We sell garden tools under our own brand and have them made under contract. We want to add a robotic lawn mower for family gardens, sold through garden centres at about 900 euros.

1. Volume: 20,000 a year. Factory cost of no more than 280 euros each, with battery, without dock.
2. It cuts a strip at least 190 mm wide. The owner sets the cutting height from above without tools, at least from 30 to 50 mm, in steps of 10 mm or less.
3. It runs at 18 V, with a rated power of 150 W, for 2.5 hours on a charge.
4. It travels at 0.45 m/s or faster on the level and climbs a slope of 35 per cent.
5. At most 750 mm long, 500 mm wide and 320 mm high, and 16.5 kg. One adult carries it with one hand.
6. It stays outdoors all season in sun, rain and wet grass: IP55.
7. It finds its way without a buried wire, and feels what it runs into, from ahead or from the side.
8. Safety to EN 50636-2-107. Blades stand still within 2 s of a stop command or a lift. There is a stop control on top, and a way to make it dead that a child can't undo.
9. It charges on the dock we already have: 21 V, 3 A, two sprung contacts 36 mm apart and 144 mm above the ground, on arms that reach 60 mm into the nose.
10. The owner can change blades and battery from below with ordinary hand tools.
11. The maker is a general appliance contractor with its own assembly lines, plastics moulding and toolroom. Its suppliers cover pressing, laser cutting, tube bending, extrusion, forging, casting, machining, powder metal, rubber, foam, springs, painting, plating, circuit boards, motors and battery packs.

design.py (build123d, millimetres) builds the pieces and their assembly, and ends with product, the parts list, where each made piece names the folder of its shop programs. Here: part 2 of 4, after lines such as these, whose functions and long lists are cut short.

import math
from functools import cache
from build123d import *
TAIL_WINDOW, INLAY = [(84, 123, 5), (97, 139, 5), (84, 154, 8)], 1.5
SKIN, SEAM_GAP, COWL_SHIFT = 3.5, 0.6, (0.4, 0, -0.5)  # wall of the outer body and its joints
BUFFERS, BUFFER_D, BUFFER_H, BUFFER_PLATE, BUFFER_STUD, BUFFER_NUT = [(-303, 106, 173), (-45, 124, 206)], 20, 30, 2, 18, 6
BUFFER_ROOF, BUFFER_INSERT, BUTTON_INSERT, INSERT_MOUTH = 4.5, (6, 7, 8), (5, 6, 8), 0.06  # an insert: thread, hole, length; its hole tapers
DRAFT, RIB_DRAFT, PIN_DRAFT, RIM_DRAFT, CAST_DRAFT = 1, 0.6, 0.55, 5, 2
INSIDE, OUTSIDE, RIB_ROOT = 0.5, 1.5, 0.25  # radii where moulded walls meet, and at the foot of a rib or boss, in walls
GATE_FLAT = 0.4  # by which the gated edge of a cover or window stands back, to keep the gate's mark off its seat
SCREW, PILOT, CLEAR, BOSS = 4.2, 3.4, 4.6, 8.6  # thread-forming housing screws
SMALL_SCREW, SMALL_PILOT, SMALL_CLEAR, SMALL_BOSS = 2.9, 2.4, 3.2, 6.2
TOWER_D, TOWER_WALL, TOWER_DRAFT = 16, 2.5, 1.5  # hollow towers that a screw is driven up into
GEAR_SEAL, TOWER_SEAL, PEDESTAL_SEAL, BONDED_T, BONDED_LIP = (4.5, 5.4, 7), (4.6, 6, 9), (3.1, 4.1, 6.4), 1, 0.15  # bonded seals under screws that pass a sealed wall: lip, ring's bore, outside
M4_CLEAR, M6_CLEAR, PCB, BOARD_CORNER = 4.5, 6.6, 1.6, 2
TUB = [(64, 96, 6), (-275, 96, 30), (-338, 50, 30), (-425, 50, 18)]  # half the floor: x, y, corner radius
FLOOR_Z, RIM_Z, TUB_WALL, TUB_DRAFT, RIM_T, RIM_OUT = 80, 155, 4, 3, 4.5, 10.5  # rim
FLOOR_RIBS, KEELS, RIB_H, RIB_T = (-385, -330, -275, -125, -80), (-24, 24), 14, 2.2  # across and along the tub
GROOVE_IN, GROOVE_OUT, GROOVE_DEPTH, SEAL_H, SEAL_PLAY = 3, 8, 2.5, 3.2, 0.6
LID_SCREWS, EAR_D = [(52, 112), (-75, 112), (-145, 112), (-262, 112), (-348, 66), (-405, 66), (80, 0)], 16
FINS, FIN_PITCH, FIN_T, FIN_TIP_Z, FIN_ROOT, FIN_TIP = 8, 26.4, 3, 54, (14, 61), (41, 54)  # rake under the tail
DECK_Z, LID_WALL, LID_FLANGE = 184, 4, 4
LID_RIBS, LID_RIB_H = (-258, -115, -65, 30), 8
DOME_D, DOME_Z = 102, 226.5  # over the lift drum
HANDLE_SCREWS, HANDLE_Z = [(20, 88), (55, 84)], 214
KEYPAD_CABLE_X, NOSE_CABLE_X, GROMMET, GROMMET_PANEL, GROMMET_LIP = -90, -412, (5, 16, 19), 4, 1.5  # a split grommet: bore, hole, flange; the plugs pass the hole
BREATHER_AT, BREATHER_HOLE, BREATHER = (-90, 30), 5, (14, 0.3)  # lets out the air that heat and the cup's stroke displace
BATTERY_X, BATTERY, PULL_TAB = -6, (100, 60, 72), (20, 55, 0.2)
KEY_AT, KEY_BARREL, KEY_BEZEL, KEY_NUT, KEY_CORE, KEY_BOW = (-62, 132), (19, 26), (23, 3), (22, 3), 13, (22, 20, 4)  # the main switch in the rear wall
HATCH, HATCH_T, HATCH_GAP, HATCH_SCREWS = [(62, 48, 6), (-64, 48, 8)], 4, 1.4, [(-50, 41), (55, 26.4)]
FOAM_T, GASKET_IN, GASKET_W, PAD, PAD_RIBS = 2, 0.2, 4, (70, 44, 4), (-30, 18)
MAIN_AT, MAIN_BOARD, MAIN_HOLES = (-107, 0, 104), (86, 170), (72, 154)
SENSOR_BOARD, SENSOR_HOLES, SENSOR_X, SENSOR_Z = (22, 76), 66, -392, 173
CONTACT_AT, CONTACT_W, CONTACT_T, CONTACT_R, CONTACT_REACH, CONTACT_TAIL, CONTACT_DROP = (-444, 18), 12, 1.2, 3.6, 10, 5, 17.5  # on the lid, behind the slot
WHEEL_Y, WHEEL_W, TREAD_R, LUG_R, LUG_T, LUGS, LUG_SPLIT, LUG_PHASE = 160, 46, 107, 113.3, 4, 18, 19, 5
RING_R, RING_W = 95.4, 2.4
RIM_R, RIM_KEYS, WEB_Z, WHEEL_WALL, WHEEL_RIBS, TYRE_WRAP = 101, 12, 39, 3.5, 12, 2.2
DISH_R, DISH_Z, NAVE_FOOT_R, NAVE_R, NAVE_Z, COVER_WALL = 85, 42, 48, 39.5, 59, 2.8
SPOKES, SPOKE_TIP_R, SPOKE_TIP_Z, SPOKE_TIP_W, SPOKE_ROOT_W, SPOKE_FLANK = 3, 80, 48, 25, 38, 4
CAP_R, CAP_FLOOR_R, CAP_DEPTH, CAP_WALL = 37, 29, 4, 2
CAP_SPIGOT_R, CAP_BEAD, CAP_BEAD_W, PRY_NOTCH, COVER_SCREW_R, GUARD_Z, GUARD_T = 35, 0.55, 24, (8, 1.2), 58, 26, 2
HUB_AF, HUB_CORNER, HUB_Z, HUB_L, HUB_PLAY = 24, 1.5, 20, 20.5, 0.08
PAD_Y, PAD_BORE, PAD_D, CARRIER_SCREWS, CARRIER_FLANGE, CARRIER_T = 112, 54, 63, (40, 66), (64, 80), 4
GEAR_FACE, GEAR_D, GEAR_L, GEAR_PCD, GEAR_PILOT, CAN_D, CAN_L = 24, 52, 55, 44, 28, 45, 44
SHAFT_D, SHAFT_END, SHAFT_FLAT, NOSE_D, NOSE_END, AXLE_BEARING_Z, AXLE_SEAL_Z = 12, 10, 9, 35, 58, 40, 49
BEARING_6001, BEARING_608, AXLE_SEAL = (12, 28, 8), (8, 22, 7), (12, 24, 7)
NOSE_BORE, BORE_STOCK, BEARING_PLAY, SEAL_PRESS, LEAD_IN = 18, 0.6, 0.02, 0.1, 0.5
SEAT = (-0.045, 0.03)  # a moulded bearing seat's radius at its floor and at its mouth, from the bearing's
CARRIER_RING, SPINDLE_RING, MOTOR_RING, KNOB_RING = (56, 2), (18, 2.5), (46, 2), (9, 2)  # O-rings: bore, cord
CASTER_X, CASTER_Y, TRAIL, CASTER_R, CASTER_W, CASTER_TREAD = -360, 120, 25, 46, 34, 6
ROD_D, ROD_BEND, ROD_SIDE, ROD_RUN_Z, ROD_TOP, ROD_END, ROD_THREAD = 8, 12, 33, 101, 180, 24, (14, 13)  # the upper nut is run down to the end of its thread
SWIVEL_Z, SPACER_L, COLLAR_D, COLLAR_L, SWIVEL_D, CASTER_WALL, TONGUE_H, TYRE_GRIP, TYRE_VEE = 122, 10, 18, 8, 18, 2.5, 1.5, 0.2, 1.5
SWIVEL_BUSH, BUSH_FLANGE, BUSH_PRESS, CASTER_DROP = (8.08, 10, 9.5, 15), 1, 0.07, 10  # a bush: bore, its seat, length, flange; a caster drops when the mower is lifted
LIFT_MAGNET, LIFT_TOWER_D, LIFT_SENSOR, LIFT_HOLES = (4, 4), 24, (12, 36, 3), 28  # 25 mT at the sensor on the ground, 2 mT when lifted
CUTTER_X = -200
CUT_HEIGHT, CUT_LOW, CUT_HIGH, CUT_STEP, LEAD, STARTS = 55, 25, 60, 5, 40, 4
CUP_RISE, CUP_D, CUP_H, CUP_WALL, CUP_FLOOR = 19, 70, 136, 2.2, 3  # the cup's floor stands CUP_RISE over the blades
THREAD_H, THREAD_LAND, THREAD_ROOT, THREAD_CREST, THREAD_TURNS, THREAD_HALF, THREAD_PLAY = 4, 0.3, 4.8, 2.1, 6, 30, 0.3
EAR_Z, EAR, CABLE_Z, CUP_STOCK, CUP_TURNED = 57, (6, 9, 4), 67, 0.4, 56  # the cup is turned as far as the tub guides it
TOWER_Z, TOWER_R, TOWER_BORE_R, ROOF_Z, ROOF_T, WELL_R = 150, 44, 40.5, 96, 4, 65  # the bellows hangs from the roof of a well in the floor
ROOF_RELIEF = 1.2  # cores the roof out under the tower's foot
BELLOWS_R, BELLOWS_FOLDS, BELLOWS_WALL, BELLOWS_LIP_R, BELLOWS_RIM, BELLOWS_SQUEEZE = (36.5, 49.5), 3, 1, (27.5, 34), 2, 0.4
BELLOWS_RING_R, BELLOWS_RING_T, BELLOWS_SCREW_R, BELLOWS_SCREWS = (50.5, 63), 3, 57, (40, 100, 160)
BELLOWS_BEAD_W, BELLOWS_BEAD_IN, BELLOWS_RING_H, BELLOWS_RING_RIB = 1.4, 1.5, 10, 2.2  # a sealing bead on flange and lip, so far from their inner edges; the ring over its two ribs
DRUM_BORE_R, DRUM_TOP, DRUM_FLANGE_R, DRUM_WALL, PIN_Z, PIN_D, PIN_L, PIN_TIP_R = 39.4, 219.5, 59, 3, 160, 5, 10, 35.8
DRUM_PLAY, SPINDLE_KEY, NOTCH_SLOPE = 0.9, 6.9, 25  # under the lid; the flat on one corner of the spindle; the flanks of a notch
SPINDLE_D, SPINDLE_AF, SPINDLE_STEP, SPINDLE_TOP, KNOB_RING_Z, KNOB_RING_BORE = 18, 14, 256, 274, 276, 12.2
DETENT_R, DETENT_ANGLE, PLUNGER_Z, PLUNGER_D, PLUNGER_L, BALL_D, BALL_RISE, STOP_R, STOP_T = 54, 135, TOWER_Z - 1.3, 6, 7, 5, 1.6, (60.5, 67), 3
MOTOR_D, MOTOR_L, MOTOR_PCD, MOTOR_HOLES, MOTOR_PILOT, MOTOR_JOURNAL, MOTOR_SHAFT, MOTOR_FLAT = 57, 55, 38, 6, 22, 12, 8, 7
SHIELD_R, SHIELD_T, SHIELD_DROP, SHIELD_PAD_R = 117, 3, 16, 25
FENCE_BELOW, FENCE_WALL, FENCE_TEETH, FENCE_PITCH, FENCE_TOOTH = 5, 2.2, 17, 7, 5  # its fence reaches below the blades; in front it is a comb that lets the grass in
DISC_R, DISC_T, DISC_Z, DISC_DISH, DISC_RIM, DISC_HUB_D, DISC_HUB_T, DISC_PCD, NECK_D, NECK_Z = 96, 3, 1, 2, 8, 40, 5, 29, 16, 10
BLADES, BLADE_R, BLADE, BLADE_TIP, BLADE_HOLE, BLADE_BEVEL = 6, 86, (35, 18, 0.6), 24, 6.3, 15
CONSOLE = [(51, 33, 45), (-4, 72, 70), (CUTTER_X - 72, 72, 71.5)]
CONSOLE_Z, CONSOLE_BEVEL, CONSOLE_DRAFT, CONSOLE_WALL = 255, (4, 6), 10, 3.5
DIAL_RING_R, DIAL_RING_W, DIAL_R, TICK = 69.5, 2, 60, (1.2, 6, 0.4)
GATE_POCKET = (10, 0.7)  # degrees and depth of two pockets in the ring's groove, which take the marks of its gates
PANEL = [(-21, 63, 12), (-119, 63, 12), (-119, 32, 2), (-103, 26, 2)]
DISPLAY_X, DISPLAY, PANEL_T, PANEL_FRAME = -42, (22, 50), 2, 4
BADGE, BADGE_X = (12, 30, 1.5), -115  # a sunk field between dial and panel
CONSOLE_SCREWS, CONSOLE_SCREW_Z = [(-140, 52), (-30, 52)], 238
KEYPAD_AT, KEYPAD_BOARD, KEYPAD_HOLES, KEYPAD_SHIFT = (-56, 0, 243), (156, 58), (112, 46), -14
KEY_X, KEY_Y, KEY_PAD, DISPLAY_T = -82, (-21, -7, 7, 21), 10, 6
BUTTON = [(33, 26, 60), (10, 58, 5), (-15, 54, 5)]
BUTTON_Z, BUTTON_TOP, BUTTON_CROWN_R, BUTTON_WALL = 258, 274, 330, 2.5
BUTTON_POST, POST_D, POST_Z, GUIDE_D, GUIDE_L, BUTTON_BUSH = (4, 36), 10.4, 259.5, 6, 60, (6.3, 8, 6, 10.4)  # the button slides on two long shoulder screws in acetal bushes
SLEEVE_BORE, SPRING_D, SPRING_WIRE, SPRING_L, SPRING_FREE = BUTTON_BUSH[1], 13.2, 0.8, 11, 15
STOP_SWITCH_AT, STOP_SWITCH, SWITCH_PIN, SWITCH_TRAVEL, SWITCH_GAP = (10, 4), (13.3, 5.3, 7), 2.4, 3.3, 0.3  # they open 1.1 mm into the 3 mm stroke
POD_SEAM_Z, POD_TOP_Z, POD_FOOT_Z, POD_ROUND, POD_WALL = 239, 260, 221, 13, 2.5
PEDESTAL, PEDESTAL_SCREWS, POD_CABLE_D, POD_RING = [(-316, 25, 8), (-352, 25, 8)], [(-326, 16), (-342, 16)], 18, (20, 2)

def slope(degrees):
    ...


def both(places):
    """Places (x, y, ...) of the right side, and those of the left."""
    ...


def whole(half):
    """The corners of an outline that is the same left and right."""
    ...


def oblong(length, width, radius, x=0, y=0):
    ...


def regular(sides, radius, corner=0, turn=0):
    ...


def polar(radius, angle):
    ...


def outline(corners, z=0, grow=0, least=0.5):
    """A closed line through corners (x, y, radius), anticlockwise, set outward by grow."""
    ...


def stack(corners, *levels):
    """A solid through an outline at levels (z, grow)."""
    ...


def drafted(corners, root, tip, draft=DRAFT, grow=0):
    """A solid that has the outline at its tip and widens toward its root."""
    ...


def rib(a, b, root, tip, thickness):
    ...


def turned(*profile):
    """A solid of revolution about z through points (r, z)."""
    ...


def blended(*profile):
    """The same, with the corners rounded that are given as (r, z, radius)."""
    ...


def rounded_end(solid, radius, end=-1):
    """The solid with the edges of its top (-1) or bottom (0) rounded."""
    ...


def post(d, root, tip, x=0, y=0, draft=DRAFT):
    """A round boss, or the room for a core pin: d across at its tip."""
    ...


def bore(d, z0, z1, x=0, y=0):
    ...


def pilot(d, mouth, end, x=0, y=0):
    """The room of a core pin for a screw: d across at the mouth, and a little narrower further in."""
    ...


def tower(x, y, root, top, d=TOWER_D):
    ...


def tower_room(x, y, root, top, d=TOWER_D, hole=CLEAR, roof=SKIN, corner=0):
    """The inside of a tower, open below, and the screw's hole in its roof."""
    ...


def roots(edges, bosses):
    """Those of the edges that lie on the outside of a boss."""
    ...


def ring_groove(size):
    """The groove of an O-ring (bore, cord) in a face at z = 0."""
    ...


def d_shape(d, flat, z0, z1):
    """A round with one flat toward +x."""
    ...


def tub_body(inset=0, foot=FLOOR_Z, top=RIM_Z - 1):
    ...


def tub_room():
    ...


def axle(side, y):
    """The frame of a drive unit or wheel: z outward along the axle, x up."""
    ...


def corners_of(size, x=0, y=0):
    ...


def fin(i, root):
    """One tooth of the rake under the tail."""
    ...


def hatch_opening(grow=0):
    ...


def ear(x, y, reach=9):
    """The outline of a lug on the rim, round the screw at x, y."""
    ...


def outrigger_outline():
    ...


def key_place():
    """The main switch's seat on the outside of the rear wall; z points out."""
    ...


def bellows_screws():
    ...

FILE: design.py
@cache
def plain_tub():
    """The tub without its pads for the drive units."""
    floor, under_rim, roof = FLOOR_Z + TUB_WALL, RIM_Z - RIM_T, ROOF_Z + ROOF_T
    inside, outside, well = INSIDE * TUB_WALL, OUTSIDE * TUB_WALL, WELL_R + TUB_WALL + 0.3
    detent = polar(DETENT_R, DETENT_ANGLE)
    with BuildPart() as outrigger:
        add(stack(outrigger_outline(), (under_rim, -0.1), (RIM_Z, 0)))
        add(post(SWIVEL_D, RIM_Z, SWIVEL_Z, CASTER_X, CASTER_Y))
        add([rib((CASTER_X + dx, CASTER_Y - 6), foot, under_rim + 1, SWIVEL_Z + 3, 2.4) for dx, foot in ((4, (-328, 58)), (-4, (-360, 50)))])
        add(post(SWIVEL_BUSH[1] - 1.4, RIM_Z + 1, SWIVEL_Z - 1, CASTER_X, CASTER_Y, RIB_DRAFT), mode=Mode.SUBTRACT)
    with BuildPart() as lift_tower:
        add(blended((0, floor - 1), (well + inside + 0.5, floor - 1), (well + inside + 0.5, floor), (well, floor, inside), (WELL_R + TUB_WALL, roof, outside), (TOWER_R + 0.5, roof, inside), (TOWER_R, TOWER_Z), (0, TOWER_Z)))
        add(post(PLUNGER_D + 5, roof - 1, PLUNGER_Z, *detent, RIB_DRAFT))
        add(pilot(PLUNGER_D + 0.03, PLUNGER_Z, roof, *detent), mode=Mode.SUBTRACT)
        add(rib((-STOP_R[0], 0), (-STOP_R[1], 0), roof - 3, TOWER_Z + 4, STOP_T))
        add(rib((-TOWER_R + 1, 0), (-STOP_R[0] - 1, 0), roof - 1, TOWER_Z - 3, STOP_T - 0.8))
        add([post(SMALL_BOSS, roof - 1, ROOF_Z + 11.5, x, y) for x, y in bellows_screws()])
        add(post(2 * TOWER_BORE_R - 1, TOWER_Z + 1, roof, draft=RIB_DRAFT), mode=Mode.SUBTRACT)
        add(drafted(oblong(EAR[0] + 0.3, 2 * TOWER_R + 3, 0), TOWER_Z + 1, roof, RIB_DRAFT), mode=Mode.SUBTRACT)  # slots for the cup's ear and its cable
    with BuildPart() as tub:
        add(tub_body())
        add(stack(whole(TUB), (under_rim - 0.5, 2), (under_rim + 0.1, RIM_OUT - 0.1), (RIM_Z, RIM_OUT)))
        fillet(tub.edges(Select.NEW), inside)
        add([stack(ear(x, y), (under_rim, -0.1), (RIM_Z, 0)) for x, y in both(LID_SCREWS)])
        add([outrigger.part, outrigger.part.mirror(Plane.XZ)])
        add([fin(i, FLOOR_Z + 0.5) for i in (0, 1, FINS - 2, FINS - 1)])
        add(tub_room(), mode=Mode.SUBTRACT)
        grid = [rib((x, -TUB[0][1]), (x, TUB[0][1]), floor - 1, floor + RIB_H, RIB_T) for x in FLOOR_RIBS]
        grid += [rib((a, y), (b, y), floor - 1, floor + RIB_H - 1, RIB_T) for y in KEELS for a, b in ((TUB[-1][0], CUTTER_X - 40), (CUTTER_X + 40, FLOOR_RIBS[-1]))]
        add([part & tub_body(TUB_WALL / 2) for part in grid])
        add(drafted(whole(TUB), RIM_Z + 1, RIM_Z - GROOVE_DEPTH, grow=GROOVE_OUT) - drafted(whole(TUB), RIM_Z - GROOVE_DEPTH - 1, RIM_Z + 2, grow=GROOVE_IN), mode=Mode.SUBTRACT)
        with Locations((CUTTER_X, 0)):
            add(lift_tower.part)
            add(blended((0, FLOOR_Z - 1), (WELL_R + outside + 1, FLOOR_Z - 1), (WELL_R + outside + 1, FLOOR_Z), (WELL_R + 0.3, FLOOR_Z, outside), (WELL_R, ROOF_Z, inside),
                        (TOWER_R + 3, ROOF_Z), (TOWER_R + 1, ROOF_Z + ROOF_RELIEF), (TOWER_BORE_R, ROOF_Z + ROOF_RELIEF), (TOWER_BORE_R - 2, ROOF_Z), (CUP_D / 2 + 0.25, ROOF_Z), (CUP_D / 2 + 0.32, roof + 1), (0, roof + 1)), mode=Mode.SUBTRACT)
            add([pilot(SMALL_PILOT, ROOF_Z, ROOF_Z + 9.5, x, y) for x, y in bellows_screws()], mode=Mode.SUBTRACT)
        add([post(SMALL_BOSS, floor - 1, MAIN_AT[2], x, y) - pilot(SMALL_PILOT, MAIN_AT[2], floor, x, y) for x, y in corners_of(MAIN_HOLES, MAIN_AT[0])])
        add([post(BOSS, floor - 1, FLOOR_Z + 15, x, y) for x, y in both(HATCH_SCREWS)])
        add(drafted(hatch_opening(), FLOOR_Z - 1, floor + 1), mode=Mode.SUBTRACT)
        add([pilot(PILOT, FLOOR_Z, FLOOR_Z + 13, x, y) for x, y in both(HATCH_SCREWS)] + [bore(CLEAR, under_rim - 1, RIM_Z + 1, x, y) for x, y in both(LID_SCREWS)], mode=Mode.SUBTRACT)
    return tub.part


@cache
def moulded_tub():
    reach = PAD_Y - TUB[0][1] + 2
    with BuildPart() as pad:
        add([post(PAD_D, -reach, 0, draft=RIB_DRAFT), *(post(BOSS, -reach, 0, x, y) for x, y in corners_of(CARRIER_SCREWS))])
    with BuildPart() as holes:
        add([post(PAD_BORE - 0.5, 1, TUB[0][1] - PAD_Y - 2 * TUB_WALL, draft=RIB_DRAFT), *(pilot(PILOT, 0, -13.5, x, y) for x, y in corners_of(CARRIER_SCREWS))])
    with BuildPart() as tub:
        add(plain_tub())
        for side in (1, -1):
            add((axle(side, PAD_Y) * pad.part).cut(tub_body(TUB_WALL / 2)))
            add(axle(side, PAD_Y) * holes.part, mode=Mode.SUBTRACT)
    return tub.part


def make_tub():
    """Each caster's two bushes sit in one reamed bore."""
    with BuildPart() as tub:
        add(moulded_tub())
        add([bore(SWIVEL_BUSH[1], SWIVEL_Z - 1, RIM_Z + 1, x, y) for x, y in both([(CASTER_X, CASTER_Y)])], mode=Mode.SUBTRACT)
        add(key_place() * bore(KEY_BARREL[0] + 0.5, -2 * TUB_WALL, 1), mode=Mode.SUBTRACT)
    return tub.part


def make_lid_seal():
    low, high = RIM_Z - GROOVE_DEPTH, RIM_Z - GROOVE_DEPTH + SEAL_H
    with BuildPart() as seal:
        add(stack(whole(TUB), (low, GROOVE_OUT - SEAL_PLAY), (high, GROOVE_OUT - SEAL_PLAY - 0.6)))
        add(stack(whole(TUB), (low - 1, GROOVE_IN + SEAL_PLAY - 0.2), (high + 1, GROOVE_IN + SEAL_PLAY + 0.8)), mode=Mode.SUBTRACT)
    return seal.part


def make_lid():
    flange, ceiling, collar = RIM_Z + LID_FLANGE, DECK_Z - LID_WALL, DRUM_TOP + DRUM_PLAY
    towers = [(x, y, CONSOLE_SCREW_Z) for x, y in both(CONSOLE_SCREWS)] + [(x, y, HANDLE_Z) for x, y in both(HANDLE_SCREWS)]
    mount_d, sensor_screws, inside, outside = BUFFER_D + 2, both([(SENSOR_X, SENSOR_HOLES / 2)]), INSIDE * LID_WALL, OUTSIDE * LID_WALL
    with BuildPart() as room:
        add(rounded_end(stack(whole(TUB), (RIM_Z - 1, 0.5), (ceiling, -1)), inside))
        add([rounded_end(post(DOME_D - 2 * LID_WALL, ceiling - 1, DOME_Z - LID_WALL, CUTTER_X, 0, TOWER_DRAFT), inside),
             rounded_end(drafted(whole(PEDESTAL), ceiling - 1, POD_FOOT_Z - LID_WALL, TOWER_DRAFT, -LID_WALL), inside - 0.5)])  # less, to clear the screws' seals
        fillet(room.edges(Select.NEW), outside)
        add([tower_room(x, y, ceiling - inside, z) for x, y, z in towers])
    with BuildPart() as arm:  # carries a lift sensor over a caster's spindle
        add(stack([(x, min(y, CASTER_Y - 4), r) for x, y, r in outrigger_outline()], (RIM_Z, 0), (flange, -0.1)) - stack(whole(TUB), (RIM_Z - 1, RIM_OUT - 2), (flange + 1, RIM_OUT - 2)))
        add(tower(CASTER_X, CASTER_Y, RIM_Z, DECK_Z, LIFT_TOWER_D))
        add([post(SMALL_BOSS, RIM_Z, DECK_Z, x, y, RIB_DRAFT) for x, y in lift_screws()])
        add([pilot(SMALL_PILOT, DECK_Z, DECK_Z - 11, x, y) + post(SMALL_CLEAR - 0.2, RIM_Z - 1, DECK_Z - 10, x, y, PIN_DRAFT) for x, y in lift_screws()], mode=Mode.SUBTRACT)
        add(post(LIFT_TOWER_D - 2 * TOWER_WALL, RIM_Z - 1, DECK_Z - TOWER_WALL, CASTER_X, CASTER_Y, TOWER_DRAFT), mode=Mode.SUBTRACT)
    with BuildPart() as lid:
        add(stack(whole(TUB), (RIM_Z, RIM_OUT), (flange, RIM_OUT - 0.1)))
        add(rounded_end(stack(whole(TUB), (flange - 1, LID_WALL + 0.4), (DECK_Z, LID_WALL - 1.1)), outside))
        fillet(lid.edges(Select.NEW), inside)
        add([stack(ear(x, y), (RIM_Z, 0), (flange, -0.1)) for x, y in both(LID_SCREWS)])
        add([post(BOSS, flange - 1, RIM_Z + 14, x, y) for x, y in both(LID_SCREWS)])
        add([stack(oblong(mount_d + 8, 48, 8, x, y - math.copysign(9, y)), (RIM_Z, 0), (flange, -0.1)) + tower(x, y, flange - 1, z, mount_d) for x, y, z in both(BUFFERS)])
        add([rib((x, y), (x, y - math.copysign(32, y)), flange - 1, min(ceiling, z - 3), SKIN) for x, y, z in both(BUFFERS)])  # gussets from the mounts to the wall
        add([arm.part, arm.part.mirror(Plane.XZ)])
        for x, y in both([CONTACT_AT]):
            add([stack(oblong(19, CONTACT_W + 2, 3, x + 4.5, y), (RIM_Z, 0), (flange, -0.1)), post(SMALL_BOSS, flange - 1, RIM_Z + 10, x, y)])
            add(rib((x + CONTACT_TAIL + 1, y - CONTACT_W / 2 + 1), (x + CONTACT_TAIL + 1, y + CONTACT_W / 2 - 1), RIM_Z + 1, RIM_Z - 2, 1.6))  # takes the dock's push
            add(pilot(SMALL_PILOT, RIM_Z, RIM_Z + 8.5, x, y), mode=Mode.SUBTRACT)
        add([rounded_end(post(DOME_D, DECK_Z - 1, DOME_Z, CUTTER_X, 0, TOWER_DRAFT), outside), drafted(whole(PEDESTAL), DECK_Z - 1, POD_FOOT_Z, TOWER_DRAFT)])
        fillet(lid.edges(Select.NEW), inside)
        add([tower(x, y, DECK_Z - 3, z) for x, y, z in towers])
        fillet(lid.edges(Select.NEW), INSIDE * TOWER_WALL)
        add(room.part, mode=Mode.SUBTRACT)
        add([rib((x, -TUB[0][1] - 1), (x, TUB[0][1] + 1), ceiling + 1, ceiling - LID_RIB_H, RIB_T) for x in LID_RIBS])
        add([rib((x, -PAD[1] / 2), (x, PAD[1] / 2), ceiling + 1, battery_top() + FOAM_T * 0.7, 1.8) for x in PAD_RIBS])  # hold the battery down
        add([post(SMALL_BOSS, ceiling + 1, SENSOR_Z + PCB, x, y) for x, y in sensor_screws])
        add([bore(BREATHER_HOLE, ceiling - 1, DECK_Z + 1, *BREATHER_AT), *(pilot(SMALL_PILOT, SENSOR_Z + PCB, ceiling + 2, x, y) for x, y in sensor_screws)], mode=Mode.SUBTRACT)
        with Locations((CUTTER_X, 0)):
            add(post(SPINDLE_D + 10, DOME_Z - 1, collar))
            add([bore(SPINDLE_D + 0.5, collar - 1, DOME_Z + 1), post(SPINDLE_D + 1.6 * SPINDLE_RING[1], collar - 1, collar + 3.2)], mode=Mode.SUBTRACT)
        add([tower_room(x, y, RIM_Z, z, mount_d, M6_CLEAR, BUFFER_ROOF) for x, y, z in both(BUFFERS)], mode=Mode.SUBTRACT)
        add([pilot(PILOT, RIM_Z, RIM_Z + 12.5, x, y) for x, y in both(LID_SCREWS)] + [bore(GROMMET[1], ceiling - 1, DECK_Z + 1, x) for x in (KEYPAD_CABLE_X, NOSE_CABLE_X)], mode=Mode.SUBTRACT)
        add([bore(SMALL_CLEAR, DECK_Z, POD_FOOT_Z + 1, x, y) for x, y in both(PEDESTAL_SCREWS)] + [bore(POD_CABLE_D, DECK_Z, POD_FOOT_Z + 1, pedestal_x())], mode=Mode.SUBTRACT)
        add(Pos(pedestal_x(), 0, POD_FOOT_Z) * Rot(180, 0, 0) * ring_groove(POD_RING), mode=Mode.SUBTRACT)
    return lid.part


def lift_screws():
    return [(CASTER_X, CASTER_Y + side * LIFT_HOLES / 2) for side in (1, -1)]


def pedestal_x():
    return (PEDESTAL[0][0] + PEDESTAL[1][0]) / 2


def battery_top():
    return FLOOR_Z - HATCH_GAP + BATTERY[2]


def make_battery_hatch():
    top = FLOOR_Z - HATCH_GAP
    with BuildPart() as hatch:
        add(stack(whole(HATCH), (top - HATCH_T, -0.3), (top, 0)))
        add([fin(i, top - HATCH_T + 0.5) for i in range(2, FINS - 2)])
        add(drafted(hatch_opening(-0.5), top - 1, top + 8) - drafted(hatch_opening(-2.2), top + 9, top - 2))  # fence round the battery
        add(drafted(oblong(PULL_TAB[0] + 4, BATTERY[1] + 0.4, 0, BATTERY_X), top + 0.01, top - 2 * PULL_TAB[2]), mode=Mode.SUBTRACT)  # room for its pull tab
        add([post(BOSS - 1.5, top - 1, FLOOR_Z, x, y) for x, y in both(HATCH_SCREWS)])
        add([bore(CLEAR, top - HATCH_T - 1, FLOOR_Z + 1, x, y) for x, y in both(HATCH_SCREWS)], mode=Mode.SUBTRACT)
    return hatch.part


def make_hatch_gasket():
    with BuildPart() as gasket:
        with BuildSketch():
            add(Face(outline(hatch_opening(GASKET_IN + GASKET_W)), [outline(hatch_opening(GASKET_IN))]))
        extrude(amount=FOAM_T)
    return gasket.part


def make_battery_pad():
    with BuildPart() as pad:
        with BuildSketch():
            RectangleRounded(*PAD)
        extrude(amount=FOAM_T)
    return pad.part


def make_charging_contact():
    """Hangs under z = 0, its screw at the origin, its face toward -x."""
    t, nose = CONTACT_T, -CONTACT_REACH
    with BuildPart() as contact:
        with BuildSketch(Plane.XZ):
            add(Face(outline([(CONTACT_TAIL, 0, 0), (nose, 0, CONTACT_R + t), (nose, -CONTACT_DROP, 0), (nose + t, -CONTACT_DROP, 0), (nose + t, -t, CONTACT_R), (CONTACT_TAIL, -t, 0)])))
        extrude(amount=CONTACT_W / 2, both=True)
        Cylinder(SMALL_CLEAR / 2, 4 * t, mode=Mode.SUBTRACT)
    return contact.part


# ---- Drive units and wheels

def carrier_seats():
    """What is bored in one set-up, as points (r, z) from the flange inward: the gearbox's face, one bore for its pilot and for the bearing, which floats in it, and the seal's seat."""
    seat, lip, ledge, floor = (BEARING_6001[1] + BEARING_PLAY) / 2, (AXLE_SEAL[1] - SEAL_PRESS) / 2, AXLE_SEAL_Z - LEAD_IN, AXLE_SEAL_Z + AXLE_SEAL[2]
    return [(GEAR_D / 2 + 0.2, GEAR_FACE), (seat + LEAD_IN, GEAR_FACE), (seat, GEAR_FACE + LEAD_IN), (seat, ledge), (lip + LEAD_IN, ledge), (lip, AXLE_SEAL_Z), (lip, floor), (NOSE_BORE / 2 - 0.3, floor)]


def cast_carrier():
    """z = 0 lies on the tub's pad."""
    wall, end, face = GEAR_D / 2 + 0.3, GEAR_FACE + CARRIER_T, GEAR_FACE - BORE_STOCK / 2
    (seat, ledge), (lip, floor) = ((r - BORE_STOCK, z - BORE_STOCK / 2) for r, z in carrier_seats()[3::3])
    with BuildPart() as carrier:
        add(drafted(oblong(*CARRIER_FLANGE, 9), 0, CARRIER_T))
        add(turned((0, 1), (wall + 4.2, 1), (wall + 3.4, end), (NOSE_D / 2 + 0.6, end), (NOSE_D / 2, NOSE_END), (0, NOSE_END)))
        add(turned((0, -1), (wall + 1.9, -1), (wall + 0.45, 0.6), (wall, face), (seat + 0.3, face), (seat - 0.1, ledge), (lip + 0.15, ledge), (lip, floor),
                   (NOSE_BORE / 2, floor), (NOSE_BORE / 2 - 0.1, NOSE_END + 1), (0, NOSE_END + 1)), mode=Mode.SUBTRACT)
        add(ring_groove(CARRIER_RING), mode=Mode.SUBTRACT)
        with Locations(*corners_of(CARRIER_SCREWS)):
            add(post(CLEAR, CARRIER_T + 1, -1, draft=CAST_DRAFT), mode=Mode.SUBTRACT)
        with PolarLocations(GEAR_PCD / 2, 4, 45):
            add(post(GEAR_SEAL[0] - 0.3, GEAR_FACE - 1, end + 1, draft=CAST_DRAFT), mode=Mode.SUBTRACT)  # narrowest under the seals' lips
    return carrier.part


def make_motor_carrier():
    with BuildPart() as carrier:
        add(cast_carrier())
        add(turned((0, GEAR_FACE - 1), (carrier_seats()[0][0], GEAR_FACE - 1), *carrier_seats(), (0, carrier_seats()[-1][1])), mode=Mode.SUBTRACT)
    return carrier.part


def make_wheel_hub():
    with BuildPart() as hub:
        with BuildSketch():
            add(Face(outline(regular(6, HUB_AF / math.sqrt(3), HUB_CORNER))))
        extrude(amount=HUB_L)
        add(d_shape(SHAFT_END + HUB_PLAY, SHAFT_FLAT + HUB_PLAY, -1, HUB_L + 1), mode=Mode.SUBTRACT)
    return hub.part


def rim_r(z):
    return RIM_R - z * slope(DRAFT)


def make_wheel_body():
    """Its lip shows between tyre and cover as the red ring."""
    shoulder, web, hub_end, lip = WHEEL_W - 3.5, WEB_Z - WHEEL_WALL, HUB_Z + HUB_L, WHEEL_W + 0.3
    socket = regular(6, HUB_AF / math.sqrt(3), HUB_CORNER)
    with BuildPart() as body:
        add(blended((rim_r(3) - WHEEL_WALL + 0.5, 3), (rim_r(3), 3), (rim_r(shoulder), shoulder), (RING_R + RING_W / 2 + 0.1, shoulder), (RING_R + RING_W / 2, lip), (RING_R - RING_W / 2, lip),
                    (RING_R - RING_W / 2 - 0.15, WEB_Z, INSIDE * RING_W), (0, WEB_Z), (0, web), (rim_r(web) - WHEEL_WALL + 0.2, web, INSIDE * WHEEL_WALL)))
        with PolarLocations(0, RIM_KEYS):
            add(stack(oblong(3, 4, 0.5, RIM_R - 0.2), (3, 0.4), (shoulder - 3, -0.2)))  # keys for the tyre
        add([drafted(socket, web + 1, HUB_Z, grow=3), post(HUB_AF + 10, web + 1, hub_end + WHEEL_WALL)])
        fillet(body.edges(Select.NEW), INSIDE * WHEEL_WALL)
        add([rib(polar(HUB_AF / 2 + 2, a), polar(RIM_R - 3, a), web + 1, GUARD_Z + GUARD_T + 0.5, 2.2) for a in range(15, 360, 360 // WHEEL_RIBS)])
        for x, y in cover_screws():
            add(post(BOSS + 1, web + 1, GUARD_Z + GUARD_T, x, y))
            add(pilot(CLEAR + 0.2, GUARD_Z + GUARD_T, WEB_Z + 1, x, y), mode=Mode.SUBTRACT)
        add([drafted(socket, HUB_Z - 1, hub_end, 0.5, 0.02), bore(M6_CLEAR, hub_end - 1, WHEEL_W)], mode=Mode.SUBTRACT)
    return body.part


def cover_screws():
    return [polar(COVER_SCREW_R, 360 * i / SPOKES) for i in range(SPOKES)]


def tread():
    """Two rows of lugs, half a pitch apart, meet at the mould's parting."""
    def lug(*levels):
        return Solid.make_loft([outline(oblong(r - TREAD_R + 4, t, 0, (r + TREAD_R - 4) / 2), z) for z, r, t in levels], ruled=True)

    with BuildPart() as tyre:
        add(turned((rim_r(0) - TYRE_WRAP, 0), (TREAD_R - 1, 0), (TREAD_R, LUG_SPLIT), (TREAD_R - 0.5, WHEEL_W - 3), (TREAD_R - 2, WHEEL_W), (RING_R, WHEEL_W), (RING_R, WEB_Z), (rim_r(WEB_Z) - TYRE_WRAP, WEB_Z)))
        with PolarLocations(0, LUGS, LUG_PHASE):
            add(lug((LUG_SPLIT, LUG_R, LUG_T + 0.5), (WHEEL_W - 7, LUG_R - 0.4, LUG_T), (WHEEL_W - 0.5, TREAD_R, LUG_T - 0.3)))
        with PolarLocations(0, LUGS, LUG_PHASE + 180 / LUGS):
            add(lug((LUG_SPLIT, LUG_R, LUG_T + 0.5), (0.5, LUG_R - 0.4, LUG_T)))
    return tyre.part

def make_tyre():
    """Moulded over the rim and its keys."""
    with BuildPart() as tyre:
        add(tread())
        add(make_wheel_body(), mode=Mode.SUBTRACT)
    return tyre.part


def spoke(inset):
    """A spoke along +x with sloping flanks; inset gives the room inside it."""
    def section(r, top, width):
        foot, half = DISH_Z - COVER_WALL - 1 if inset else DISH_Z - 1, width / 2 - inset
        flank = SPOKE_FLANK * (top - inset - foot) / (NAVE_Z - DISH_Z) + 1
        return Wire.make_polygon([(r + flank, -half - flank, foot), (r + flank, half + flank, foot), (r, half, top - inset), (r, -half, top - inset)])

    return Solid.make_loft([section(NAVE_R - 9, NAVE_Z + 1, SPOKE_ROOT_W + 2), section(SPOKE_TIP_R - inset, SPOKE_TIP_Z, SPOKE_TIP_W)], ruled=True)


def make_wheel_cover():
    edge, under, ledge, inside = RING_R - RING_W / 2 - 0.4, DISH_Z - COVER_WALL, NAVE_Z - COVER_WALL, INSIDE * COVER_WALL
    hollow = spoke(COVER_WALL)
    hollow = hollow.fillet(inside, [e for e in hollow.edges() if e.center().X > NAVE_R and e.center().Z > under])
    with BuildPart() as room:
        add(turned((0, under - 1), (NAVE_FOOT_R - 1.2, under - 1), (NAVE_R - 1.7, ledge), (0, ledge)))
        with PolarLocations(0, SPOKES):
            add(hollow.split(Plane.XY.offset(ledge), Keep.BOTTOM))
        add([post(BOSS, ledge, under - 2, x, y) for x, y in cover_screws()], mode=Mode.SUBTRACT)
        fillet([e for e in room.edges(Select.NEW) if e.center().Z > DISH_Z], RIB_ROOT * COVER_WALL)
    with BuildPart() as cover:
        add(turned((0, under), (DISH_R + 0.8, under), (edge, WHEEL_W - 2.8), (edge - 0.1, WHEEL_W), (DISH_R, DISH_Z), (NAVE_FOOT_R, DISH_Z), (NAVE_R, NAVE_Z), (0, NAVE_Z)))
        with PolarLocations(0, SPOKES):
            add(spoke(0).split(Plane.XY.offset(NAVE_Z), Keep.BOTTOM))
        dish = cover.faces().filter_by(Plane.XY).filter_by_position(Axis.Z, DISH_Z - 0.1, DISH_Z + 0.1)[0]
        fillet(dish.inner_wires()[0].edges(), inside)  # at the foot of nave and spokes
        add(room.part, mode=Mode.SUBTRACT)
        add(drafted(oblong(4, edge, 0, edge - GATE_FLAT + 2), WHEEL_W + 1, under + 3, CAST_DRAFT), mode=Mode.SUBTRACT)
        add([post(BOSS - 1, under + 1, WEB_Z, x, y) for x, y in cover_screws()])
        add([bore(2 * CAP_SPIGOT_R + 0.2, ledge - 1, NAVE_Z + 1), *(pilot(PILOT, WEB_Z, WEB_Z + 12, x, y) for x, y in cover_screws())], mode=Mode.SUBTRACT)
        add(drafted(oblong(12, PRY_NOTCH[0], 0, -CAP_R), NAVE_Z + 1, NAVE_Z - PRY_NOTCH[1], RIM_DRAFT), mode=Mode.SUBTRACT)  # takes a screwdriver under the cap, and the mark of its gate
    return cover.part


def make_hub_cap():
    """Two short beads snap behind the cover's nave; their backs slope, so that it can be prised off."""
    top, catch, r = NAVE_Z + CAP_WALL, NAVE_Z - COVER_WALL + 0.05, CAP_SPIGOT_R
    crest, foot = catch - CAP_BEAD, catch - 4.5
    with BuildPart() as cap:
        add(turned((0, top - CAP_DEPTH), (CAP_FLOOR_R, top - CAP_DEPTH), (CAP_R - 1.5, top), (CAP_R - 0.4, top - 0.5), (CAP_R, NAVE_Z), (r, NAVE_Z), (r, crest - 0.5), (r - 0.4, foot),
                   (r - 1.4, foot), (r - 1.6, top - CAP_WALL - 1.3), (CAP_FLOOR_R + 0.5, top - CAP_DEPTH - CAP_WALL), (0, top - CAP_DEPTH - CAP_WALL)))
        add(turned((r - 0.5, catch), (r, catch), (r + CAP_BEAD, crest), (r + CAP_BEAD, crest - 0.5), (r - 0.5, foot + 0.3)) & drafted(oblong(3 * r, CAP_BEAD_W, 0), NAVE_Z, foot))
    return cap.part


def make_wheel_guard():
    """Closes the wheel's ribs, and overlaps the carrier as a labyrinth against grass."""
    r, top = NOSE_D / 2 + 2, GUARD_Z + GUARD_T
    with BuildPart() as guard:
        add(turned((r, 2), (r + GUARD_T, 2), (r + 3 + GUARD_T, GUARD_Z), (RIM_R - WHEEL_WALL - 1, GUARD_Z), (RIM_R - WHEEL_WALL - 0.9, top), (r + 3.2, top)))
        with Locations((0, 0, GUARD_Z)), Locations(*cover_screws()):
            Cylinder(CLEAR / 2, 4 * GUARD_T, mode=Mode.SUBTRACT)
    return guard.part


# ---- Casters

def spindle_path():
    return [Vector(0, 0, ROD_TOP), Vector(0, 0, ROD_RUN_Z), Vector(TRAIL, ROD_SIDE, ROD_RUN_Z), Vector(TRAIL, ROD_SIDE, CASTER_R), Vector(TRAIL, -ROD_END, CASTER_R)]


def make_caster_spindle():
    with BuildPart() as spindle:
        with BuildLine() as path:
            FilletPolyline(*spindle_path(), radius=ROD_BEND)
        with BuildSketch(Plane.XY.offset(ROD_TOP)):
            Circle(ROD_D / 2)
        sweep(path=path.wire())
        chamfer([e for f in spindle.faces().filter_by(GeomType.PLANE) for e in f.edges()], 0.5)
        add(bore(LIFT_MAGNET[0] + 0.1, ROD_TOP - LIFT_MAGNET[1], ROD_TOP + 1), mode=Mode.SUBTRACT)
    return spindle.part


def make_caster_half():
    """z = 0 is the weld between the two halves; the tongue of each lies in the rebate of the other, and their rims make a vee that traps the tyre."""
    r, seat, side, ledge, inside = CASTER_R - CASTER_TREAD, BEARING_608[1] / 2, CASTER_W / 2, SPACER_L / 2, INSIDE * CASTER_WALL
    lip = lambda z0, z1, play: Face(Wire.make_polygon([(x, 0, z) for x, z in ((r - CASTER_WALL - 10 * play, z0), (r - CASTER_WALL / 2 + play, z0), (r - CASTER_WALL / 2 + play, z1), (r - CASTER_WALL - 10 * play, z1))]))
    with BuildPart() as half:
        add(blended((r, 0), (r + TYRE_VEE, side - 2), (r + TYRE_VEE - 1.3, side - 1), (seat + 5, side), (seat + 3.5, side - 1), (seat + 0.5, ledge + BEARING_608[2] + 0.5), (seat + SEAT[1], ledge + BEARING_608[2]), (seat + SEAT[0], ledge), (seat - 1.5, ledge), (seat - 1.5, ledge - 2.5),
                    (seat + 0.6, ledge - 2.5), (seat + 0.8, 0), (seat + 2.8, 0), (seat + 3, side - 5, inside), (seat + 6, side - CASTER_WALL, inside), (r - CASTER_WALL - 0.4, side - 1 - CASTER_WALL, inside), (r - CASTER_WALL, 0)))
        add(Rot(0, 0, 5) * Solid.revolve(lip(-TONGUE_H, 0, 0), 170, Axis.Z))
        add(Rot(0, 0, 184) * Solid.revolve(lip(-1, TONGUE_H + 0.2, 0.05), 172, Axis.Z), mode=Mode.SUBTRACT)
    return half.part


def make_caster_tyre():
    r, side = CASTER_R - CASTER_TREAD - TYRE_GRIP, CASTER_W / 2 - 1.5
    with BuildPart() as tyre:
        with BuildSketch(Plane.XZ):
            add(Face(outline([(r, 0, 0), (r + TYRE_VEE, -side, 0), (CASTER_R - 0.4, -side, 3.5), (CASTER_R, 0, 0), (CASTER_R - 0.4, side, 3.5), (r + TYRE_VEE, side, 0)])))
        revolve(axis=Axis.Z)
    return tyre.part


# ---- Cutter and lift

def thread_ribs():
    """The cup's thread on its +x side; the lowest rib crosses z = 0 in its middle."""
    r, reach, pitch = CUP_D / 2, LEAD * 70 / 360, LEAD / STARTS
    tooth = [(THREAD_LAND, -THREAD_ROOT / 2), (THREAD_H, -THREAD_CREST / 2), (THREAD_H, THREAD_CREST / 2), (THREAD_LAND, THREAD_ROOT / 2)]
    teeth = [(r + out, 0, i * pitch + z) for i in range(THREAD_TURNS) for out, z in tooth]
    section = Face(Wire.make_polygon([(r - 0.6, 0, teeth[0][2] - 0.3), *teeth[1:-1], (r - 0.6, 0, teeth[-1][2] + 0.3)]))
    arc = Pos(0, 0, -reach) * Rot(0, 0, -70) * Solid.sweep(section, Edge.make_helix(LEAD, 2 * reach, r), is_frenet=True)
    return arc & stack([(0, -THREAD_HALF - 1, 0), (2 * r, -THREAD_HALF + 3, 0), (2 * r, THREAD_HALF - 3, 0), (0, THREAD_HALF + 1, 0)], (-LEAD, 0), (CUP_H, 0))


@cache
def plain_cup(stock):
    """The cup without thread and ear; z = 0 is its underside, and stock is left where the tub guides it."""
    r = CUP_D / 2
    with BuildPart() as cup:
        add(Rot(0, 0, -80) * turned((0, 0), (r + stock - 0.8, 0), (r + stock, 0.8), (r + stock, CUP_TURNED - 2), (r, CUP_TURNED), (r, CUP_H), (r - CUP_WALL, CUP_H), (r - CUP_WALL - CUP_H * slope(DRAFT), CUP_FLOOR), (0, CUP_FLOOR)))
        add(Pos(0, 0, CUP_FLOOR) * Rot(180, 0, 0) * ring_groove(MOTOR_RING), mode=Mode.SUBTRACT)
        Cylinder(MOTOR_PILOT / 2 + 0.05, 4 * CUP_FLOOR, mode=Mode.SUBTRACT)
        with PolarLocations(MOTOR_PCD / 2, MOTOR_HOLES):
            Cylinder(M4_CLEAR / 2, 4 * CUP_FLOOR, mode=Mode.SUBTRACT)
    return cup.part


def cast_cup(stock=CUP_STOCK):
    """A four-start right-hand thread, left off where the mould's slides part."""
    first = PIN_Z - CUT_HEIGHT - CUP_RISE - LEAD / STARTS - THREAD_PLAY / 2  # the cup hangs on the pins, which stand 45 degrees from the ribs' middles
    with BuildPart() as cup:
        add(plain_cup(stock))
        add([Pos(0, 0, first) * Rot(0, 0, turn) * thread_ribs() for turn in (0, 180)], clean=False)
        with Locations((0, 1 - CUP_D / 2 - EAR[1] / 2, EAR_Z + EAR[2] / 2)):
            Box(*EAR)
    return cup.part


def make_motor_cup():
    with BuildPart() as cup:
        add(cast_cup(stock=0))
        add(Plane.XZ * bore(GROMMET[1], -CUP_D, 0, 0, CABLE_Z), mode=Mode.SUBTRACT, clean=False)
    return cup.part


def knob_angle(height):
    """How far the knob is turned, clockwise from above, at a cutting height."""
    return (height - CUT_HEIGHT) * 360 / LEAD


def spindle_outline():
    """A hexagon with one corner cut off, so that the knob goes on one way only."""
    corner = SPINDLE_AF / math.sqrt(3)
    half = (corner - SPINDLE_KEY) * math.sqrt(3)
    return [(SPINDLE_KEY, -half, 1), (SPINDLE_KEY, half, 1), *regular(6, corner, 1)[1:]]


@cache
def plain_drum():
    band, top, inside = PIN_Z + PIN_D + 2, DRUM_TOP - DRUM_WALL, INSIDE * DRUM_WALL
    lean = (top - TOWER_Z) * slope(RIB_DRAFT)
    free = math.degrees(math.asin(STOP_T / 2 / STOP_R[0])) + 0.2
    first, last = 180 + knob_angle(CUT_HIGH) + free, 540 + knob_angle(CUT_LOW) - free
    with BuildPart() as drum:
        add(blended((DRUM_BORE_R + lean, TOWER_Z), (DRUM_FLANGE_R, TOWER_Z), (DRUM_FLANGE_R - 0.1, TOWER_Z + 3.5), (DRUM_BORE_R + 5.2, TOWER_Z + 3.5, inside), (DRUM_BORE_R + 5, band), (DRUM_BORE_R + DRUM_WALL + lean, band + 4),
                    (DRUM_BORE_R + DRUM_WALL, DRUM_TOP, OUTSIDE * DRUM_WALL), (SPINDLE_D / 2, DRUM_TOP, inside), (SPINDLE_D / 2 - 0.35, SPINDLE_STEP), (0, SPINDLE_STEP), (0, top), (DRUM_BORE_R, top, inside)))
        add(drafted(spindle_outline(), SPINDLE_STEP - 1, SPINDLE_TOP, RIB_DRAFT))
        add([post(KNOB_RING_BORE - 0.5, SPINDLE_TOP - 1, KNOB_RING_Z), post(KNOB_RING[0], KNOB_RING_Z - 1, KNOB_RING_Z + 3.5, draft=RIB_DRAFT)])  # for the ring that keeps the knob on
        add([post(SPINDLE_D - 7, top - 1, SPINDLE_STEP - 3, draft=RIB_DRAFT), post(SPINDLE_AF - 6, SPINDLE_STEP - 4, SPINDLE_TOP - 2.5, draft=RIB_DRAFT), post(KNOB_RING[0] - 4.5, SPINDLE_TOP - 3, KNOB_RING_Z + 1)], mode=Mode.SUBTRACT)
        fillet(drum.edges(Select.NEW).sort_by(Axis.Z)[0], OUTSIDE * DRUM_WALL)
        add(Rot(0, 0, first) * Solid.revolve(Face(Wire.make_polygon([(DRUM_FLANGE_R - 2, 0, TOWER_Z), (STOP_R[1], 0, TOWER_Z), (STOP_R[1] - 0.1, 0, TOWER_Z + 3), (DRUM_FLANGE_R - 2, 0, TOWER_Z + 3)])), last - first, Axis.Z))  # meets the tub's stop
        with Locations((0, 0, TOWER_Z)), PolarLocations(DETENT_R, LEAD // CUT_STEP, DETENT_ANGLE):
            add(turned((0, -1), (0.4 + (BALL_RISE + 0.85) / slope(NOTCH_SLOPE), -1), (0.4, BALL_RISE - 0.15), (0, BALL_RISE - 0.15)), mode=Mode.SUBTRACT)  # a notch for each cutting height
    return drum.part


def pin_places():
    return [Pos(0, 0, PIN_Z) * Rot(0, 0, 45 + 360 * i / STARTS) * Rot(0, 90, 0) * Pos(0, 0, PIN_TIP_R) for i in range(STARTS)]


def make_lift_drum():
    with BuildPart() as drum:
        add(plain_drum())
        add([place * bore(PIN_D - 0.1, 0, PIN_L + 1) for place in pin_places()], mode=Mode.SUBTRACT)
    return drum.part


def bellows_rims():
    """The middles of the bellows' flange and of its lip."""
    half = (BELLOWS_RIM - BELLOWS_SQUEEZE) / 2
    return ROOF_Z - half, CUT_HEIGHT + CUP_RISE - half


def bellows_line(side):
    """Corners (r, z, radius) of its outside (side 1) or inside (-1), from the flange down to the lip."""
    (top, foot), half = bellows_rims(), BELLOWS_WALL / 2
    step, corners = (top - foot) / (2 * BELLOWS_FOLDS), []
    for i in range(2 * BELLOWS_FOLDS):
        out = 1 if i % 2 else -1
        r, radius = BELLOWS_R[i % 2] + (side - out) * half, step / 2 + side * out * half - 0.05
        corners += [(r, top - i * step + side * out * half, radius), (r, top - (i + 1) * step - side * out * half, radius)]
    return [(BELLOWS_RING_R[0] + 1, top - side * half, 0), *corners, (BELLOWS_LIP_R[1] - 1, foot - side * half, 0)]


def make_bellows():
    """Closes the gap between tub and cup: its flange is clamped under the tub's roof, and its lip between cup and shield. Only their beads are squeezed."""
    (top, foot), rim, half = bellows_rims(), BELLOWS_RIM - BELLOWS_SQUEEZE, BELLOWS_BEAD_W / 2
    with BuildPart() as bellows:
        with BuildSketch(Plane.XZ):
            add(Face(outline(bellows_line(-1) + bellows_line(1)[::-1])))
            for (inner, outer), z in ((BELLOWS_RING_R, top), (BELLOWS_LIP_R, foot)):
                with Locations(((inner + outer) / 2, z)):
                    Rectangle(outer - inner, rim)
                with BuildLine(Plane.XY.shift_origin((inner + BELLOWS_BEAD_IN, z + rim / 2))):
                    SagittaArc((-half, 0), (half, 0), BELLOWS_SQUEEZE)
                    Line((half, 0), (-half, 0))
                make_face()
        revolve(axis=Axis.Z)
        add([bore(SMALL_BOSS - 0.4, top - 2, top + 2, x, y) for x, y in bellows_screws()], mode=Mode.SUBTRACT)
    return bellows.part


def make_bellows_ring():
    """z = 0 lies under the bellows' flange; its bosses stop on the tub, and its ribs keep it flat between them."""
    inner, outer = BELLOWS_RING_R[0], WELL_R - 0.5  # the well centres it
    t, foot, w, lean, root = BELLOWS_RING_T, -BELLOWS_RING_H, BELLOWS_RING_RIB, BELLOWS_RING_H * slope(RIB_DRAFT), RIB_ROOT * BELLOWS_RING_T
    with BuildPart() as ring:
        add(blended((inner, foot), (inner + w, foot), (inner + w + lean, -t, root), (outer - w - lean, -t, root), (outer - w, foot), (outer, foot), (outer - lean, 0), (inner + lean, 0)))
        add([post(SMALL_BOSS - 0.6, -1, BELLOWS_RIM - BELLOWS_SQUEEZE, x, y) for x, y in bellows_screws()])
        add([post(SMALL_CLEAR, -BELLOWS_RING_T - 1, BELLOWS_RIM, x, y) for x, y in bellows_screws()], mode=Mode.SUBTRACT)
    return ring.part


def make_blade_shield():
    """Hangs under the cup; z = 0 is its top. It steps down round the bellows' lip."""
    t, knee, step = SHIELD_T, SHIELD_R - 16, BELLOWS_RIM - BELLOWS_SQUEEZE
    r, foot, opening = SHIELD_R - t / 2, -CUP_RISE - FENCE_BELOW, (FENCE_TEETH + 1) * FENCE_PITCH / 2
    fence = turned((r - FENCE_WALL / 2 - 0.15, 1 - SHIELD_DROP), (r - FENCE_WALL / 2, foot), (r + FENCE_WALL / 2, foot), (r + FENCE_WALL / 2 + 0.15, 1 - SHIELD_DROP))
    with BuildPart() as shield:
        add(fence)
        with PolarLocations(0, FENCE_TEETH + 1, 180 - opening + FENCE_PITCH / 2, 2 * opening):
            add(drafted(oblong(4 * t, math.radians(FENCE_PITCH) * r - FENCE_TOOTH, 0, r), foot - 1, 2 - SHIELD_DROP, CAST_DRAFT, -0.3), mode=Mode.SUBTRACT)
        add(blended((MOTOR_PILOT / 2, 0), (SHIELD_PAD_R, 0), (SHIELD_PAD_R + step, -step), (knee, -step, OUTSIDE * t), (SHIELD_R - 0.5, -SHIELD_DROP + 5, OUTSIDE * t), (SHIELD_R, -SHIELD_DROP), (SHIELD_R - t, -SHIELD_DROP),
                    (SHIELD_R - t - 0.4, -SHIELD_DROP + 3.6, INSIDE * t), (knee - 0.7, -t - step, INSIDE * t), (SHIELD_PAD_R + step - 0.8, -t - step), (SHIELD_PAD_R - 0.8, -t), (MOTOR_PILOT / 2, -t)))
        with PolarLocations(MOTOR_PCD / 2, MOTOR_HOLES // 2, 360 / MOTOR_HOLES):
            Cylinder(M4_CLEAR / 2, 4 * t, mode=Mode.SUBTRACT)
        with PolarLocations(MOTOR_PCD / 2, MOTOR_HOLES // 2):
            Cylinder(M4_CLEAR, 4 * t, mode=Mode.SUBTRACT)  # clear the heads of the motor's screws
    return shield.part


def make_disc_hub():
    """z = 0 lies on the disc; the neck stops on the shaft's shoulder."""
    with BuildPart() as hub:
        add(turned((0, 0), (DISC_HUB_D / 2, 0), (DISC_HUB_D / 2, DISC_HUB_T), (NECK_D / 2, DISC_HUB_T), (NECK_D / 2, NECK_Z), (0, NECK_Z)))
        add(d_shape(MOTOR_SHAFT + HUB_PLAY, MOTOR_FLAT + HUB_PLAY, -1, 3 * DISC_HUB_T), mode=Mode.SUBTRACT)
        with PolarLocations(DISC_PCD / 2, 3):
            Cylinder(2, 2 * DISC_HUB_T + 1, mode=Mode.SUBTRACT)
    return hub.part


def make_cutting_disc():
    """z = 0 is the plane of the blades."""
    low, top, nave = DISC_Z, DISC_Z + DISC_T, DISC_HUB_D / 2 + 2
    with BuildPart() as disc:
        add(turned((7, low + DISC_DISH), (nave, low + DISC_DISH), (nave + 10, low), (DISC_R - 1.5, low), (DISC_R - 0.2, low + 1.5), (DISC_R, DISC_RIM), (DISC_R - 2.3, DISC_RIM), (DISC_R - 2.6, top), (nave + 10.3, top), (nave + 0.3, top + DISC_DISH), (7, top + DISC_DISH)))
        with PolarLocations(0, BLADES):
            add([post(10, top - 1, low + 9, BLADE_R), rib((nave + 11, 0), (BLADE_R - 3, 0), top - 1, DISC_RIM - 0.5, 1.8)])
            add(bore(5, low - 1, low + 7.2, BLADE_R), mode=Mode.SUBTRACT)  # for a brass insert
        with PolarLocations(DISC_PCD / 2, 3):
            Cylinder(M4_CLEAR / 2, 4 * top, mode=Mode.SUBTRACT)
    return disc.part


def make_blade():
    """Pivots about the origin; both long edges are ground."""
    length, width, t = BLADE
    run = t / slope(BLADE_BEVEL)
    with BuildPart() as blade:
        with BuildSketch(Plane.YZ.offset(BLADE_TIP - length)):
            Polygon((-width / 2, 0), (width / 2, 0), (width / 2 - run, t), (run - width / 2, t), align=None)
        extrude(amount=length)
        Cylinder(BLADE_HOLE / 2, 4 * t, mode=Mode.SUBTRACT)
    return blade.part


# ---- Console

def dial_angle(height):
    """Where the knob's pointer stands at a cutting height: the lowest is at the front."""
    return 270 - knob_angle(height)


def sleeve_foot():
    return POST_Z - GUIDE_L + BUSH_FLANGE


@cache
def moulded_console():
    wide, high = CONSOLE_BEVEL
    foot, ceiling, w = DECK_Z + 0.5, CONSOLE_Z - CONSOLE_WALL, CONSOLE_WALL
    flare = wide + (CONSOLE_Z - high - foot) * slope(CONSOLE_DRAFT)
    bosses = [post(BOSS, ceiling + 1, CONSOLE_SCREW_Z, x, y) - pilot(PILOT, CONSOLE_SCREW_Z, ceiling - 0.5, x, y) for x, y in both(CONSOLE_SCREWS)]
    bosses += [post(SMALL_BOSS, ceiling + 1, KEYPAD_AT[2] + PCB, x, y) - pilot(SMALL_PILOT, KEYPAD_AT[2] + PCB, ceiling + 0.5, x, y) for x, y in corners_of(KEYPAD_HOLES, KEYPAD_AT[0] + KEYPAD_SHIFT)]
    bosses += [post(POST_D + 1, ceiling + 1, sleeve_foot(), x, y, RIB_DRAFT) for x, y in both([BUTTON_POST])]  # sleeves of the stop button
    with BuildPart() as console:
        add(stack(whole(CONSOLE), (foot, flare), (CONSOLE_Z - high, wide), (CONSOLE_Z, 0)))
        add(rounded_end(stack(whole(CONSOLE), (foot - 1, flare - w + 0.2), (CONSOLE_Z - high - 1.2, wide - w + 0.2), (ceiling, -1.6)), INSIDE * w), mode=Mode.SUBTRACT)
        add(bosses)
        fillet(roots(console.edges(Select.NEW), bosses), RIB_ROOT * w)
        add(drafted(oblong(STOP_SWITCH[0] + 2, 2 * STOP_SWITCH_AT[1] + STOP_SWITCH[1] + 2, 1, STOP_SWITCH_AT[0]), ceiling - 1, CONSOLE_Z + 1), mode=Mode.SUBTRACT)  # for its switches
        add(drafted(whole(BUTTON), CONSOLE_Z - 1, BUTTON_Z + 1, grow=-BUTTON_WALL - 0.7) - drafted(whole(BUTTON), BUTTON_Z + 2, CONSOLE_Z - 2, grow=-BUTTON_WALL - 2.2))  # keeps rain out from under the button
        add([post(SLEEVE_BORE - 2, CONSOLE_Z + 1, sleeve_foot() - 1, x, y, RIB_DRAFT) for x, y in both([BUTTON_POST])], mode=Mode.SUBTRACT)
        add(drafted(whole(PANEL), CONSOLE_Z + 1, CONSOLE_Z - PANEL_T - 0.1, grow=0.2), mode=Mode.SUBTRACT)
        add(drafted(oblong(*BADGE, BADGE_X), CONSOLE_Z + 1, CONSOLE_Z - TICK[2], RIM_DRAFT), mode=Mode.SUBTRACT)
        add(drafted(oblong(*DISPLAY, 2, DISPLAY_X), ceiling - 1, CONSOLE_Z), mode=Mode.SUBTRACT)
        with Locations((CUTTER_X, 0, CONSOLE_Z)):
            add(turned((DIAL_RING_R - DIAL_RING_W / 2 - 0.1, -INLAY), (DIAL_RING_R + DIAL_RING_W / 2 + 0.1, -INLAY), (DIAL_RING_R + DIAL_RING_W / 2 + 0.15, 1), (DIAL_RING_R - DIAL_RING_W / 2 - 0.15, 1)), mode=Mode.SUBTRACT)
            with PolarLocations(0, 2, -GATE_POCKET[0] / 2):
                add(Solid.revolve(Face(Plane.XZ * outline(oblong(DIAL_RING_W + 0.2, 2 * GATE_POCKET[1], 0, DIAL_RING_R, -INLAY))), GATE_POCKET[0], Axis.Z), mode=Mode.SUBTRACT)
            add([bore(SPINDLE_D + 1, -w - 1, 1), bore(1.6, -w - 1, 0, DIAL_RING_R)], mode=Mode.SUBTRACT)  # for the spindle, and for the ring's light
            with PolarLocations(DIAL_R, LEAD // CUT_STEP, dial_angle(CUT_LOW)):
                Box(TICK[1], TICK[0], 2 * TICK[2], mode=Mode.SUBTRACT)
            with PolarLocations(0, LEAD // CUT_STEP, dial_angle(CUT_LOW) + 9):
                add(Solid.revolve(Face(Plane.XZ * outline(oblong(TICK[0], 2 * TICK[2], 0, DIAL_R))), 27, Axis.Z), mode=Mode.SUBTRACT)  # the scale's arcs
    return console.part


def make_console():
    """The sleeves are drilled, so that their two bushes are in line."""
    with BuildPart() as console:
        add(moulded_console())
        add([bore(SLEEVE_BORE, sleeve_foot() - 1, CONSOLE_Z + 1, x, y) for x, y in both([BUTTON_POST])], mode=Mode.SUBTRACT)
    return console.part


def make_display_window():
    with BuildPart() as window:
        add(drafted(whole([(PANEL[0][0] - GATE_FLAT, *PANEL[0][1:]), *PANEL[1:]]), CONSOLE_Z - PANEL_T, CONSOLE_Z))
        add(stack(oblong(34, 104, 16, KEY_X), (CONSOLE_Z - 0.4, -1), (CONSOLE_Z + 0.4, 1)), mode=Mode.SUBTRACT)  # the field of the touch keys
        add(stack(whole(PANEL), (CONSOLE_Z - 0.3, 0.3 - PANEL_FRAME), (CONSOLE_Z + 0.3, 0.6 - PANEL_FRAME)) - stack(whole(PANEL), (CONSOLE_Z - 0.4, -PANEL_FRAME - 0.4), (CONSOLE_Z + 0.4, -PANEL_FRAME - 0.8)), mode=Mode.SUBTRACT)  # the line of its frame
    return window.part


def make_dial_ring():
    with BuildPart() as ring:
        add(turned((DIAL_RING_R - DIAL_RING_W / 2, 0), (DIAL_RING_R + DIAL_RING_W / 2, 0), (DIAL_RING_R + DIAL_RING_W / 2 - 0.1, INLAY + 0.2), (DIAL_RING_R - DIAL_RING_W / 2 + 0.1, INLAY + 0.2)))
    return ring.part
